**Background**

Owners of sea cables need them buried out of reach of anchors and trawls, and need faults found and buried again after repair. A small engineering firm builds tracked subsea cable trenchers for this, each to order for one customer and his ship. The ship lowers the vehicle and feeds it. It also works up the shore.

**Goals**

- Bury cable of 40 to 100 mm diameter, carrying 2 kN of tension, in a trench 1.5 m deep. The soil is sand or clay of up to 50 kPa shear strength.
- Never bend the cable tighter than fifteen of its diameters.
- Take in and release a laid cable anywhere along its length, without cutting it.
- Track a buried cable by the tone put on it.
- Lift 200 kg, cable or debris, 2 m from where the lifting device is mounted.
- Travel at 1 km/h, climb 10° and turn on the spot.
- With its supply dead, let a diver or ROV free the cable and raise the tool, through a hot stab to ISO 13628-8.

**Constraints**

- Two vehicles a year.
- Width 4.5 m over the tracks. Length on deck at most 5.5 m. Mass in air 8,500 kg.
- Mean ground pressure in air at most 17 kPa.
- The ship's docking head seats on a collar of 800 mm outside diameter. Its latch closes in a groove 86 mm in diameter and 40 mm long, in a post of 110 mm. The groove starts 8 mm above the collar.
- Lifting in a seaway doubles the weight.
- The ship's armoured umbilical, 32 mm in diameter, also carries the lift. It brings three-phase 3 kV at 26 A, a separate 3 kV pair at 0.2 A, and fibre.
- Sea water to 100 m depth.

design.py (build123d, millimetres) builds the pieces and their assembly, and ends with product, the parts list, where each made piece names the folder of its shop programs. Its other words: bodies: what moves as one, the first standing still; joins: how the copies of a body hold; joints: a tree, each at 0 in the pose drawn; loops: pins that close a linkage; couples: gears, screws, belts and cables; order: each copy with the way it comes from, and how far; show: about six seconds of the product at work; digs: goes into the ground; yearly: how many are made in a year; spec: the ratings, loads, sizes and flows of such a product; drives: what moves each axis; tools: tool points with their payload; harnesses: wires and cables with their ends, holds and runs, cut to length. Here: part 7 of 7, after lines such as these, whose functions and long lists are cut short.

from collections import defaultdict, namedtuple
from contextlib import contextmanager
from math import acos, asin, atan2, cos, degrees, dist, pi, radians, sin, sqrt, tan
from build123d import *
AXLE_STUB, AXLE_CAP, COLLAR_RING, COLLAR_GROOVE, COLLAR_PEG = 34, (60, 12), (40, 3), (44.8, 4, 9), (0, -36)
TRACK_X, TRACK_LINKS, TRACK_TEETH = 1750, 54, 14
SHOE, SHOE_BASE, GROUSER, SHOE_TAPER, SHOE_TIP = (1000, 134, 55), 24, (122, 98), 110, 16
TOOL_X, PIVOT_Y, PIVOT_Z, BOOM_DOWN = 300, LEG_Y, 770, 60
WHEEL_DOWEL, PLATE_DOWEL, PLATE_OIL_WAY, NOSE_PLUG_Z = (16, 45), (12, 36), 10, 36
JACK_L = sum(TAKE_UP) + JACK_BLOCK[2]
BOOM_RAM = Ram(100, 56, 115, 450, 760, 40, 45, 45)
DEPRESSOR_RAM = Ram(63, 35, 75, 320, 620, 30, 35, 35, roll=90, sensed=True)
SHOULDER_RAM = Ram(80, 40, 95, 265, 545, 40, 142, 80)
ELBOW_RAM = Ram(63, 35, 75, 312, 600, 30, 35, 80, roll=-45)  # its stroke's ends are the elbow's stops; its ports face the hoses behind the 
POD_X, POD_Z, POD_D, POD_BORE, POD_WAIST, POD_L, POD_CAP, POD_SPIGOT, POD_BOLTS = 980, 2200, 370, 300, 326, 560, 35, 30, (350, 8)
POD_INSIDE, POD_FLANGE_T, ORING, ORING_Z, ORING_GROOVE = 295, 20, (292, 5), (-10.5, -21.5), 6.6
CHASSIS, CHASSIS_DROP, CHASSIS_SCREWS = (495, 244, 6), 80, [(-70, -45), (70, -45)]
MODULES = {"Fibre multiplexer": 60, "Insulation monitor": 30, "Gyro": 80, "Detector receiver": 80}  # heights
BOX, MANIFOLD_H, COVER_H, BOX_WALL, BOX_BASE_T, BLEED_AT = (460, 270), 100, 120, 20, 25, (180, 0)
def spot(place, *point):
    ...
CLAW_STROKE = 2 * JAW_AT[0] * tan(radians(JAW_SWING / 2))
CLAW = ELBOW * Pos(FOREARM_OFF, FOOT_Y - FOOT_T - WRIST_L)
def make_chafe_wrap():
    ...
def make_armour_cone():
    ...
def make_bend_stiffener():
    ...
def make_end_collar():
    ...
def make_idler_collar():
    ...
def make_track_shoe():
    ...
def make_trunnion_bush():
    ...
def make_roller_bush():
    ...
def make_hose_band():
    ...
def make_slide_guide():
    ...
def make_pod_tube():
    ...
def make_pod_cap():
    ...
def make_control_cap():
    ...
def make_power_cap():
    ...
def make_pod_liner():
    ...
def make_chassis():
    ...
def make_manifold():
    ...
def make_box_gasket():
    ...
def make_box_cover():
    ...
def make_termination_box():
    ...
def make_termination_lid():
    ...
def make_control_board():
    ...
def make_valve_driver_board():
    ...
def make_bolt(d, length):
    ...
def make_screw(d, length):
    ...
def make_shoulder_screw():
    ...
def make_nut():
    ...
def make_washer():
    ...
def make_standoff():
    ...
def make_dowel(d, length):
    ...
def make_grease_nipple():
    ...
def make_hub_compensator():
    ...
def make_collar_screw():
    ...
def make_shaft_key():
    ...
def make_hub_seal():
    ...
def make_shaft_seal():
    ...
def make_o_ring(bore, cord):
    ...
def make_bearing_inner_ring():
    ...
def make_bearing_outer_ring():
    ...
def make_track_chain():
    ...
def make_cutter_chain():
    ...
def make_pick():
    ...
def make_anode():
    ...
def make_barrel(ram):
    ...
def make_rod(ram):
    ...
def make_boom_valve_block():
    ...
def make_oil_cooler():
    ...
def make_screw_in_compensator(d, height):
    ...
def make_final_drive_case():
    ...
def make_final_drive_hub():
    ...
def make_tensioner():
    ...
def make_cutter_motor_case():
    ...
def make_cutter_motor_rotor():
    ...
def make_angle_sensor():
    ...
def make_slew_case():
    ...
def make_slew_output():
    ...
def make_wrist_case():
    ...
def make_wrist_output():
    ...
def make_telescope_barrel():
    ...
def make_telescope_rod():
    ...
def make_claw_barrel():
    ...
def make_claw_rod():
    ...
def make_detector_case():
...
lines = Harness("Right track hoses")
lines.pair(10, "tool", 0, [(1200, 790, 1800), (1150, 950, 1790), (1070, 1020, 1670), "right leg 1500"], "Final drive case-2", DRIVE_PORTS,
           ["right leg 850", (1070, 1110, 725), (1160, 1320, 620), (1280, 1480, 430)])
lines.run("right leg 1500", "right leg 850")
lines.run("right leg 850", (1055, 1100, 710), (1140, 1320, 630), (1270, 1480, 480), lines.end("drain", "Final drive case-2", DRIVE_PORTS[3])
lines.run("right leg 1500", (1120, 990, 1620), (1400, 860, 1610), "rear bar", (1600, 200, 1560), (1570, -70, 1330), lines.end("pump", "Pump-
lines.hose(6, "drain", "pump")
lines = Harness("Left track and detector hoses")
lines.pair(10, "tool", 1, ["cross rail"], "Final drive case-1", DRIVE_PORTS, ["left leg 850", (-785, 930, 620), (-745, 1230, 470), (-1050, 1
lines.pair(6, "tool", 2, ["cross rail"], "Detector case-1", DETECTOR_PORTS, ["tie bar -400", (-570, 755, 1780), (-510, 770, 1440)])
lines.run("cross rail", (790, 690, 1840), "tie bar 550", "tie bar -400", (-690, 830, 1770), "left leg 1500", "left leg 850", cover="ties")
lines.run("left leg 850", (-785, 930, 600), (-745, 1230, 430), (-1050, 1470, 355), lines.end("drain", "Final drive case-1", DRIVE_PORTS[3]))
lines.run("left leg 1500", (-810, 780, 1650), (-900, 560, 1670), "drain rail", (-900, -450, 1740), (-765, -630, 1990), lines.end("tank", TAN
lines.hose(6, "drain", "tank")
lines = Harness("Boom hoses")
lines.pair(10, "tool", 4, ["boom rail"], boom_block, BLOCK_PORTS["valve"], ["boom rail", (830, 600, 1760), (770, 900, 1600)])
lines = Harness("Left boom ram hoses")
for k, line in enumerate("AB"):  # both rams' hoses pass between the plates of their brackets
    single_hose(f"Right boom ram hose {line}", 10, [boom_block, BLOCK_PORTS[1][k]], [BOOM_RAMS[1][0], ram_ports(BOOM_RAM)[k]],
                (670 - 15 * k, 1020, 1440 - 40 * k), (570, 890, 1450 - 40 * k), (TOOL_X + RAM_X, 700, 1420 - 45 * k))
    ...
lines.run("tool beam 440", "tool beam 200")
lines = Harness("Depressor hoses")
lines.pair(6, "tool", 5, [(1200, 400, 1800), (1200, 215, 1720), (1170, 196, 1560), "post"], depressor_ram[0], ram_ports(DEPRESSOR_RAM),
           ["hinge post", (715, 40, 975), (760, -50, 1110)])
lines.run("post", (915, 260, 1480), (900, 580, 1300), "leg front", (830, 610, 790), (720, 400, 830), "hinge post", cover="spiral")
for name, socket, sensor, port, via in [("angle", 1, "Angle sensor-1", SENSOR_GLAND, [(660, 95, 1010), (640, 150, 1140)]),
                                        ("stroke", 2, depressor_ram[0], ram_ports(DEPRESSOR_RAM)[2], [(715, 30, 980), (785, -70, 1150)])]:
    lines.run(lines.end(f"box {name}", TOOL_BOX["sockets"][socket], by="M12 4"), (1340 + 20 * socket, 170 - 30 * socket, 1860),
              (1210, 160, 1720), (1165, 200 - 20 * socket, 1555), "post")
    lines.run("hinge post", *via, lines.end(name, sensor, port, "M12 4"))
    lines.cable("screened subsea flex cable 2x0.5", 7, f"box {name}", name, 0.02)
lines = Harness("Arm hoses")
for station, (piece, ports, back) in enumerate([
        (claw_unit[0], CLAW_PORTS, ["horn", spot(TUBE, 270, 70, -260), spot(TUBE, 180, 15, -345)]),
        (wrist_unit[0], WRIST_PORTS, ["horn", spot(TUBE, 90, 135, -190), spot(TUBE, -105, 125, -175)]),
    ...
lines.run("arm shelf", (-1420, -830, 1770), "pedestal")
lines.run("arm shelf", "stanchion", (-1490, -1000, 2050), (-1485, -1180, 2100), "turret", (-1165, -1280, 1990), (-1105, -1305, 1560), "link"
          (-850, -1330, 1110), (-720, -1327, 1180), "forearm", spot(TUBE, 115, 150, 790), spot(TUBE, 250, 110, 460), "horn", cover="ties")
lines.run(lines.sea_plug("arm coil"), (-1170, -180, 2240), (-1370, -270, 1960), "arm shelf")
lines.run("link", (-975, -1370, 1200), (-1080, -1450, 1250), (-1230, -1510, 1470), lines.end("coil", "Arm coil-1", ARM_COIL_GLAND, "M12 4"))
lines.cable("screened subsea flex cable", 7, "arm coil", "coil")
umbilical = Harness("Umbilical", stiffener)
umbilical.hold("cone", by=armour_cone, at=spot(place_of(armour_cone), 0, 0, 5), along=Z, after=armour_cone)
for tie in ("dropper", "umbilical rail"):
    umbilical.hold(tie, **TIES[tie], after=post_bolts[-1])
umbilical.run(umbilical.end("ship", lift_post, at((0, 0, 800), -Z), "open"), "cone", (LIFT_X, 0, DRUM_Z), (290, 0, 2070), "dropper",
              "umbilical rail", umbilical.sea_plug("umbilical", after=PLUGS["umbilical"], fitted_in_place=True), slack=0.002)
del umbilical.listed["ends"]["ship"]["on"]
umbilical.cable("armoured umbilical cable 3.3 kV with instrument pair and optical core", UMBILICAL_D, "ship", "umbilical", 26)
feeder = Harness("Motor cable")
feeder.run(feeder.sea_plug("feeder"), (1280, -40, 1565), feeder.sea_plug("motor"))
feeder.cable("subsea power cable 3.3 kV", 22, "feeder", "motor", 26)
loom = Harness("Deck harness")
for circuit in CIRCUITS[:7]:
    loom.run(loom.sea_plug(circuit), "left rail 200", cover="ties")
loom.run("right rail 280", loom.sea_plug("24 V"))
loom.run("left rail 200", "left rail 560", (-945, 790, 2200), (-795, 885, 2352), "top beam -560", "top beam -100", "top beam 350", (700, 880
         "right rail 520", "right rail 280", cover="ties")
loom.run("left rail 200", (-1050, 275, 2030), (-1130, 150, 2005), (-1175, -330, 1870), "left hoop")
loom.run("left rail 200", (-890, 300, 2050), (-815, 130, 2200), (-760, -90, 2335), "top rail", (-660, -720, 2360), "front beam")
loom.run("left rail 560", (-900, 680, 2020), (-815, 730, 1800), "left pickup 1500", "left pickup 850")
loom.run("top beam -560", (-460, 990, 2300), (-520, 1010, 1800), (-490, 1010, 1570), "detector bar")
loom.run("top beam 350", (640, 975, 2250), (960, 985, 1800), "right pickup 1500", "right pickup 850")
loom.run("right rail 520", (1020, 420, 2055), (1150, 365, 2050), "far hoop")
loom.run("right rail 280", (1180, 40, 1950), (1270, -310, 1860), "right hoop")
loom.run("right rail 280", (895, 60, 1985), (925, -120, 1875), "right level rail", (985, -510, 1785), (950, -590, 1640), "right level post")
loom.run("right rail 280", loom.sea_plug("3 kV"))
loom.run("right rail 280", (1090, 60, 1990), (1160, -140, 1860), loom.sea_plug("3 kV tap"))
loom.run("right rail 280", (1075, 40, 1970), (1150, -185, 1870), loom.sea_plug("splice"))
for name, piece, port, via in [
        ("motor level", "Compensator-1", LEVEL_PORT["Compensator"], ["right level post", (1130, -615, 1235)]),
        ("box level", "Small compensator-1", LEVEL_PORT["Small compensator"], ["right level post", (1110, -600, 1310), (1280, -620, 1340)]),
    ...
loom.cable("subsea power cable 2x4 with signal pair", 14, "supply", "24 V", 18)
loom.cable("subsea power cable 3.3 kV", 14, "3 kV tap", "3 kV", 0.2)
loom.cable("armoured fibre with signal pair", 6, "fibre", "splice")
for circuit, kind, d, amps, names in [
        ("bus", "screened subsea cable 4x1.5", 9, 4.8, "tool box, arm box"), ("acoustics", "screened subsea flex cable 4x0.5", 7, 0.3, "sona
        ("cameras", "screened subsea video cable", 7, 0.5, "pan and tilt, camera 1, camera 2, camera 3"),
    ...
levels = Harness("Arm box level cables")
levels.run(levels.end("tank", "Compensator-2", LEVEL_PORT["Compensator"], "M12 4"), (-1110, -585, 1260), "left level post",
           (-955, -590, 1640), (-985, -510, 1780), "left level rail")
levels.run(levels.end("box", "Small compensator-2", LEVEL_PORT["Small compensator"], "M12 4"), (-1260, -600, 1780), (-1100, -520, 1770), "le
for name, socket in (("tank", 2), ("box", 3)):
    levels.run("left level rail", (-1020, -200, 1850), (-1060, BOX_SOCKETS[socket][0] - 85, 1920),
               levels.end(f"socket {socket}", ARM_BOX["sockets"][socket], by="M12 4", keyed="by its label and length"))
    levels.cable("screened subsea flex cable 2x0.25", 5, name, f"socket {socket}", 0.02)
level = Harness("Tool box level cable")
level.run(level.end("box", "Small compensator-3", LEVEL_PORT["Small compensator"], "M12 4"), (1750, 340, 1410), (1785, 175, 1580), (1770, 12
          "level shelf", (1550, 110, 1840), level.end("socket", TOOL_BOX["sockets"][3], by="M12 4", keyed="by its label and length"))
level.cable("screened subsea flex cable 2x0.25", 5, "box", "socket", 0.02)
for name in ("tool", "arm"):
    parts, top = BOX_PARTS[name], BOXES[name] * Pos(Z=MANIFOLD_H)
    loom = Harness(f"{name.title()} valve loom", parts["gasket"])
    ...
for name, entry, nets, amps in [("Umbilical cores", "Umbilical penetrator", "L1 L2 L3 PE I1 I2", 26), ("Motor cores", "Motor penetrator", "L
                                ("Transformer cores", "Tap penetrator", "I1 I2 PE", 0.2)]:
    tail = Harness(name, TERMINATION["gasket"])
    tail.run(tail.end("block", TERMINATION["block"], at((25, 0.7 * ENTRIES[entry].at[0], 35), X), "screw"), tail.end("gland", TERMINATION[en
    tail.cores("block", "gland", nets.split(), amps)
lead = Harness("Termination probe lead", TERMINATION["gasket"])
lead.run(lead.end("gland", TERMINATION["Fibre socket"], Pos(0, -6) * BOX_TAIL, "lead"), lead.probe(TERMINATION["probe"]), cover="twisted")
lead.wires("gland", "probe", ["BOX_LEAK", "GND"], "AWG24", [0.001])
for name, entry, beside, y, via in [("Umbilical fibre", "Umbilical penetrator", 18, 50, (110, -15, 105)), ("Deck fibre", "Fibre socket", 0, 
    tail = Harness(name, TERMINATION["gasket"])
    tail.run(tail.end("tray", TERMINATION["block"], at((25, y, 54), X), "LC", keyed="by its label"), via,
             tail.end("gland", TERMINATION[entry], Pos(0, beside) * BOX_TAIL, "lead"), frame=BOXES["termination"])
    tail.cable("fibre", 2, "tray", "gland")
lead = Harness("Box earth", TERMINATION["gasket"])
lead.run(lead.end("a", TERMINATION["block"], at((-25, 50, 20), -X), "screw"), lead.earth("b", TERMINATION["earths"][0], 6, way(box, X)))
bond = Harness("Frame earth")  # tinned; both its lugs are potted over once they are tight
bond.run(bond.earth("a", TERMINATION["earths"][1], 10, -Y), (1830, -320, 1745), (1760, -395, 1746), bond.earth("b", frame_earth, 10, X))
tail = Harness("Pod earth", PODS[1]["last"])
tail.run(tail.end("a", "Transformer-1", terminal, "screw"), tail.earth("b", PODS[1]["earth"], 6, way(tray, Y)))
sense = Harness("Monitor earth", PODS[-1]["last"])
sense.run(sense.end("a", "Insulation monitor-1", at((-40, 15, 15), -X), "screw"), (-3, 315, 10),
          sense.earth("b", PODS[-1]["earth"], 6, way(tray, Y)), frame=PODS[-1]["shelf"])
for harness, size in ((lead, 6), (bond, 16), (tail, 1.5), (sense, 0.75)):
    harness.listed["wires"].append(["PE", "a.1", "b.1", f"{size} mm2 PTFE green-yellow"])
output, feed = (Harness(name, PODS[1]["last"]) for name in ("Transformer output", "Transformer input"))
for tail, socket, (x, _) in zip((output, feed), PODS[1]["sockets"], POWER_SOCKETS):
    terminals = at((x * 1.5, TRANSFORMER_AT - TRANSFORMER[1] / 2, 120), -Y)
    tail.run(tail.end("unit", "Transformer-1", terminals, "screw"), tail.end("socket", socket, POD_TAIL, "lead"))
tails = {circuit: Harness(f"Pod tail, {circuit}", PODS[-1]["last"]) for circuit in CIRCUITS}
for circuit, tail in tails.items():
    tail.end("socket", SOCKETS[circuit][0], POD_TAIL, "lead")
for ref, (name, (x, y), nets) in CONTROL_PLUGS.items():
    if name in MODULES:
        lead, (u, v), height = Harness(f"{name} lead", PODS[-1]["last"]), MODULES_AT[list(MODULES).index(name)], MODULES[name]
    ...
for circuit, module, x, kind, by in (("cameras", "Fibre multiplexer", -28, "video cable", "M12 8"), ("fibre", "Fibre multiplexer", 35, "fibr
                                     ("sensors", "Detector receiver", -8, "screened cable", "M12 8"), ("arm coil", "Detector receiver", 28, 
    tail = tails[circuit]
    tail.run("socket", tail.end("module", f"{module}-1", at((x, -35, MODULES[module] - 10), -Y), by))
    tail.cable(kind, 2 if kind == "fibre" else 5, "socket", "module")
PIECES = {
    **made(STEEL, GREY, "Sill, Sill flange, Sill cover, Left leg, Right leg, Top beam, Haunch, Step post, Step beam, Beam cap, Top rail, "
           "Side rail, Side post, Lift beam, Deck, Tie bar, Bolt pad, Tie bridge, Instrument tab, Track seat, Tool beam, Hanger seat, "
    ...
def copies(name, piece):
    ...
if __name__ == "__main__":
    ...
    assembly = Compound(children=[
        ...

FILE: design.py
        *copies("Trunnion bush", make_trunnion_bush()),  # Trunnion bush
        *copies("End collar", make_end_collar()),  # End collar
        *copies("Idler collar", make_idler_collar()),  # Idler collar
        *copies("Track shoe", make_track_shoe()),  # Track shoe
        *copies("Slide guide", make_slide_guide()),  # Slide guide
        *copies("Roller bush", make_roller_bush()),  # Roller bush
        *copies("Pod tube", make_pod_tube()),  # Pod tube
        *copies("Pod cap", make_pod_cap()),  # Pod cap
        *copies("Control cap", make_control_cap()),  # Control cap
        *copies("Power cap", make_power_cap()),  # Power cap
        *copies("Manifold", make_manifold()),  # Manifold
        *copies("Box cover", make_box_cover()),  # Box cover
        *copies("Termination box", make_termination_box()),  # Termination box
        *copies("Termination lid", make_termination_lid()),  # Termination lid
        *copies("Chassis", make_chassis()),  # Chassis
        *copies("Box gasket", make_box_gasket()),  # Box gasket
        *copies("Pod liner", make_pod_liner()),  # Pod liner
        *copies("Control board", make_control_board()),  # Control board
        *copies("Valve driver board", make_valve_driver_board()),  # Valve driver board
        *copies("Bolt M12x25", make_bolt(12, 25)),  # Bolt M12x25
        *copies("Bolt M10x20", make_bolt(10, 20)),  # Bolt M10x20
        *copies("Bolt M12x40", make_bolt(12, 40)),  # Bolt M12x40
        *copies("Screw M10x30", make_screw(10, 30)),  # Screw M10x30
        *copies("Bolt M16x40", make_bolt(16, 40)),  # Bolt M16x40
        *copies("Bolt M16x50", make_bolt(16, 50)),  # Bolt M16x50
        *copies("Bolt M16x60", make_bolt(16, 60)),  # Bolt M16x60
        *copies("Bolt M16x20", make_bolt(16, 20)),  # Bolt M16x20
        *copies("Bolt M12x30", make_bolt(12, 30)),  # Bolt M12x30
        *copies("Bolt M16x45", make_bolt(16, 45)),  # Bolt M16x45
        *copies("Bolt M24x50", make_bolt(24, 50)),  # Bolt M24x50
        *copies("Screw M5x50", make_screw(5, 50)),  # Screw M5x50
        *copies("Screw M3x6", make_screw(3, 6)),  # Screw M3x6
        *copies("Screw M8x130", make_screw(8, 130)),  # Screw M8x130
        *copies("Bolt M10x16", make_bolt(10, 16)),  # Bolt M10x16
        *copies("Screw M6x16", make_screw(6, 16)),  # Screw M6x16
        *copies("Screw M6x8", make_screw(6, 8)),  # Screw M6x8
        *copies("Screw M8x30", make_screw(8, 30)),  # Screw M8x30
        *copies("Screw M12x40", make_screw(12, 40)),  # Screw M12x40
        *copies("Screw M12x45", make_screw(12, 45)),  # Screw M12x45
        *copies("Screw M12x30", make_screw(12, 30)),  # Screw M12x30

        *copies("Jack screw", make_screw(12, JACK_L)),  # Jack screw
        *copies("Bolt M12x35", make_bolt(12, 35)),  # Bolt M12x35
        *copies("Bolt M24x60", make_bolt(24, 60)),  # Bolt M24x60
        *copies("Bolt M24x130", make_bolt(24, 130)),  # Bolt M24x130
        *copies("Screw M10x25", make_screw(10, 25)),  # Screw M10x25
        *copies("Bolt M16x35", make_bolt(16, 35)),  # Bolt M16x35
        *copies("Screw M8x20", make_screw(8, 20)),  # Screw M8x20
        *copies("Screw M8x25", make_screw(8, 25)),  # Screw M8x25
        *copies("Bolt M10x25", make_bolt(10, 25)),  # Bolt M10x25
        *copies("Screw M8x45", make_screw(8, 45)),  # Screw M8x45
        *copies("Screw M4x8", make_screw(4, 8)),  # Screw M4x8
        *copies("Nut", make_nut()),  # Nut
        *copies("Washer", make_washer()),  # Washer
        *copies("O-ring", make_o_ring(*ORING)),  # O-ring
        *copies("Collar O-ring", make_o_ring(*COLLAR_RING)),  # Collar O-ring
        *copies("Standoff", make_standoff()),  # Standoff
        *copies("Shaft key", make_shaft_key()),  # Shaft key
        *copies("Wheel dowel", make_dowel(*WHEEL_DOWEL)),  # Wheel dowel
        *copies("Plate dowel", make_dowel(*PLATE_DOWEL)),  # Plate dowel
        *copies("Grease nipple", make_grease_nipple()),  # Grease nipple
        *copies("Hub compensator", make_hub_compensator()),  # Hub compensator
        *copies("Collar screw", make_collar_screw()),  # Collar screw
        *copies("Hose band", make_hose_band()),  # Hose band
        *copies("Chafe wrap", make_chafe_wrap()),  # Chafe wrap
        *copies("Shoulder screw", make_shoulder_screw()),  # Shoulder screw
        *copies("Armour cone", make_armour_cone()),  # Armour cone
        *copies("Bend stiffener", make_bend_stiffener()),  # Bend stiffener
        *copies("Hub seal", make_hub_seal()),  # Hub seal
        *copies("Shaft seal", make_shaft_seal()),  # Shaft seal
        *copies("Bearing inner ring", make_bearing_inner_ring()),  # Bearing inner ring
        *copies("Bearing outer ring", make_bearing_outer_ring()),  # Bearing outer ring
        *copies("Track chain", make_track_chain()),  # Track chain
        *copies("Cutter chain", make_cutter_chain()),  # Cutter chain
        *copies("Pick", make_pick()),  # Pick
        *copies("Anode", make_anode()),  # Anode
        *copies("Final drive case", make_final_drive_case()),  # Final drive case
        *copies("Final drive hub", make_final_drive_hub()),  # Final drive hub
        *copies("Tensioner", make_tensioner()),  # Tensioner
        *copies("Cutter motor case", make_cutter_motor_case()),  # Cutter motor case
        *copies("Cutter motor rotor", make_cutter_motor_rotor()),  # Cutter motor rotor
        *copies("Boom barrel", make_barrel(BOOM_RAM)),  # Boom barrel
        *copies("Boom rod", make_rod(BOOM_RAM)),  # Boom rod
        *copies("Depressor barrel", make_barrel(DEPRESSOR_RAM)),  # Depressor barrel
        *copies("Depressor rod", make_rod(DEPRESSOR_RAM)),  # Depressor rod
        *copies("Boom valve block", make_boom_valve_block()),  # Boom valve block
        *copies("Oil cooler", make_oil_cooler()),  # Oil cooler
        *copies("Bearing compensator", make_screw_in_compensator(60, 32)),  # Bearing compensator
        *copies("Drive compensator", make_screw_in_compensator(90, 70)),  # Drive compensator
        *copies("Shoulder barrel", make_barrel(SHOULDER_RAM)),  # Shoulder barrel
        *copies("Shoulder rod", make_rod(SHOULDER_RAM)),  # Shoulder rod
        *copies("Elbow barrel", make_barrel(ELBOW_RAM)),  # Elbow barrel
        *copies("Elbow rod", make_rod(ELBOW_RAM)),  # Elbow rod
        *copies("Slew case", make_slew_case()),  # Slew case
        *copies("Slew output", make_slew_output()),  # Slew output
        *copies("Wrist case", make_wrist_case()),  # Wrist case
        *copies("Wrist output", make_wrist_output()),  # Wrist output
        *copies("Detector case", make_detector_case()),  # Detector case
        *copies("Detector output", make_detector_output()),  # Detector output
        *copies("Telescope barrel", make_telescope_barrel()),  # Telescope barrel
        *copies("Telescope rod", make_telescope_rod()),  # Telescope rod
        *copies("Claw barrel", make_claw_barrel()),  # Claw barrel
        *copies("Claw rod", make_claw_rod()),  # Claw rod
        *copies("Electric motor", make_electric_motor()),  # Electric motor
        *copies("Electric motor rotor", make_electric_motor_rotor()),  # Electric motor rotor
        *copies("Pump", make_pump()),  # Pump
        *copies("Pump shaft", make_pump_shaft()),  # Pump shaft
        *copies("Filter", make_filter()),  # Filter
        *copies("Suction valve", make_suction_valve()),  # Suction valve
        *copies("Valve", make_valve()),  # Valve
        *copies("Compensator", make_compensator()),  # Compensator
        *copies("Small compensator", make_small_compensator()),  # Small compensator
        *copies("Sonar", make_sonar()),  # Sonar
        *copies("Beacon", make_beacon()),  # Beacon
        *copies("Lamp", make_lamp()),  # Lamp
        *copies("Camera", make_camera()),  # Camera
        *copies("Pan and tilt camera", make_pan_and_tilt_camera()),  # Pan and tilt camera
        *copies("Search coil", make_search_coil()),  # Search coil
        *copies("Arm coil", make_arm_coil()),  # Arm coil
        *copies("Angle sensor", make_angle_sensor()),  # Angle sensor
        *copies("Transformer", make_transformer()),  # Transformer
        *copies("Fibre multiplexer", make_module(MODULES["Fibre multiplexer"])),  # Fibre multiplexer
        *copies("Insulation monitor", make_module(MODULES["Insulation monitor"])),  # Insulation monitor
        *copies("Gyro", make_module(MODULES["Gyro"])),  # Gyro
        *copies("Detector receiver", make_module(MODULES["Detector receiver"])),  # Detector receiver
        *copies("Terminal block", make_terminal_block()),  # Terminal block
        *copies("Pod socket", make_connector(POD_CAP + POD_SPIGOT)),  # Pod socket
        *copies("Pod plug", make_plug("Fibre socket")),  # Pod plug
        *copies("Box socket", make_connector(BOX_WALL)),  # Box socket
        *copies("Umbilical penetrator", make_penetrator("Umbilical penetrator")),  # Umbilical penetrator
        *copies("Motor penetrator", make_penetrator("Motor penetrator")),  # Motor penetrator
        *copies("Tap penetrator", make_penetrator("Tap penetrator")),  # Tap penetrator
        *copies("Pod penetrator", make_penetrator("Tap penetrator", POD_CAP + POD_SPIGOT)),  # Pod penetrator
        *copies("Fibre socket", make_penetrator("Fibre socket")),  # Fibre socket
        *copies("Pod fibre socket", make_penetrator("Fibre socket", POD_CAP + POD_SPIGOT)),  # Pod fibre socket
        *copies("Fibre plug", make_plug("Fibre socket")),  # Fibre plug
        *copies("Tap plug", make_plug("Tap penetrator")),  # Tap plug
        *copies("Motor plug", make_plug("Motor penetrator")),  # Motor plug
        *copies("Elbow plug", make_elbow_plug()),  # Elbow plug
        *copies("Umbilical plug", make_plug("Umbilical penetrator")),  # Umbilical plug
        *copies("Box probe", make_water_probe()),  # Box probe
        *copies("Pod probe", make_water_probe(POD_INSIDE / 2 - CHASSIS_DROP + CHASSIS[2] - 3)),  # Pod probe
        *copies("Pod vent", make_pod_vent()),  # Pod vent
        *copies("Rescue panel", make_rescue_panel()),  # Rescue panel
        *copies("Shuttle valve", make_banjo(14)),  # Shuttle valve
        *copies("Return tee", make_banjo(24)),  # Return tee
        *copies("Port plug", make_blanking_plug(14)),  # Port plug
        *copies("Blanking plug", make_blanking_plug()),  # Blanking plug
        *copies("Fill plug", make_blanking_plug(24)),  # Fill plug
        *copies("Adapter M14", make_adapter(14)),  # Adapter M14
        *copies("Adapter M20", make_adapter(20)),  # Adapter M20
        *copies("Adapter M24", make_adapter(24)),  # Adapter M24
    ])

product = {
    "name": "Tracked subsea cable trencher",
    "yearly": 2,
    "pieces": PIECES,
    "bodies": BODIES,
    "joins": JOINS,
    "joints": JOINTS,
    "loops": LOOPS,
    "couples": COUPLES,
    "drives": DRIVES,
    "harnesses": HARNESSES,
    "order": ORDER,
    "tools": [{"on": "Claw top-1", "at": spot(CLAW, 0, -350), "payload_kg": 200}],
    "digs": [this for body in ("boom", "nose wheel", "depressor", *CABLE_ROLLERS) for this in BODIES[body]],
    "spec": {"grams": 8500000, "size": [2 * TRACK_X + SHOE[0], None, None]},  # mass in air, with oil
    "show": [
        {"move": {"detector": 80, "slew": 40, "shoulder": 50, "elbow": 62, "wrist": 40, "left track": -60, "right track": -60}, "seconds": 1.1},
        {"move": {"shoulder": 8, "elbow": 20, "telescope": 400}, "seconds": 0.8},
        {"move": {"claw": CLAW_STROKE, "depressor": 20}, "seconds": 0.5},
        {"move": {"slew": 35, "shoulder": 65, "elbow": 77, "telescope": 0, "wrist": 0}, "seconds": 1},
        {"move": {"boom": BOOM_DOWN - 2, "depressor": 40, "cutter chain": 720}, "seconds": 1.4},
        {"move": {"depressor": 0, "cutter chain": 1800, "left track": -180, "right track": -180}, "seconds": 1.5, "steady": True},
    ],
}
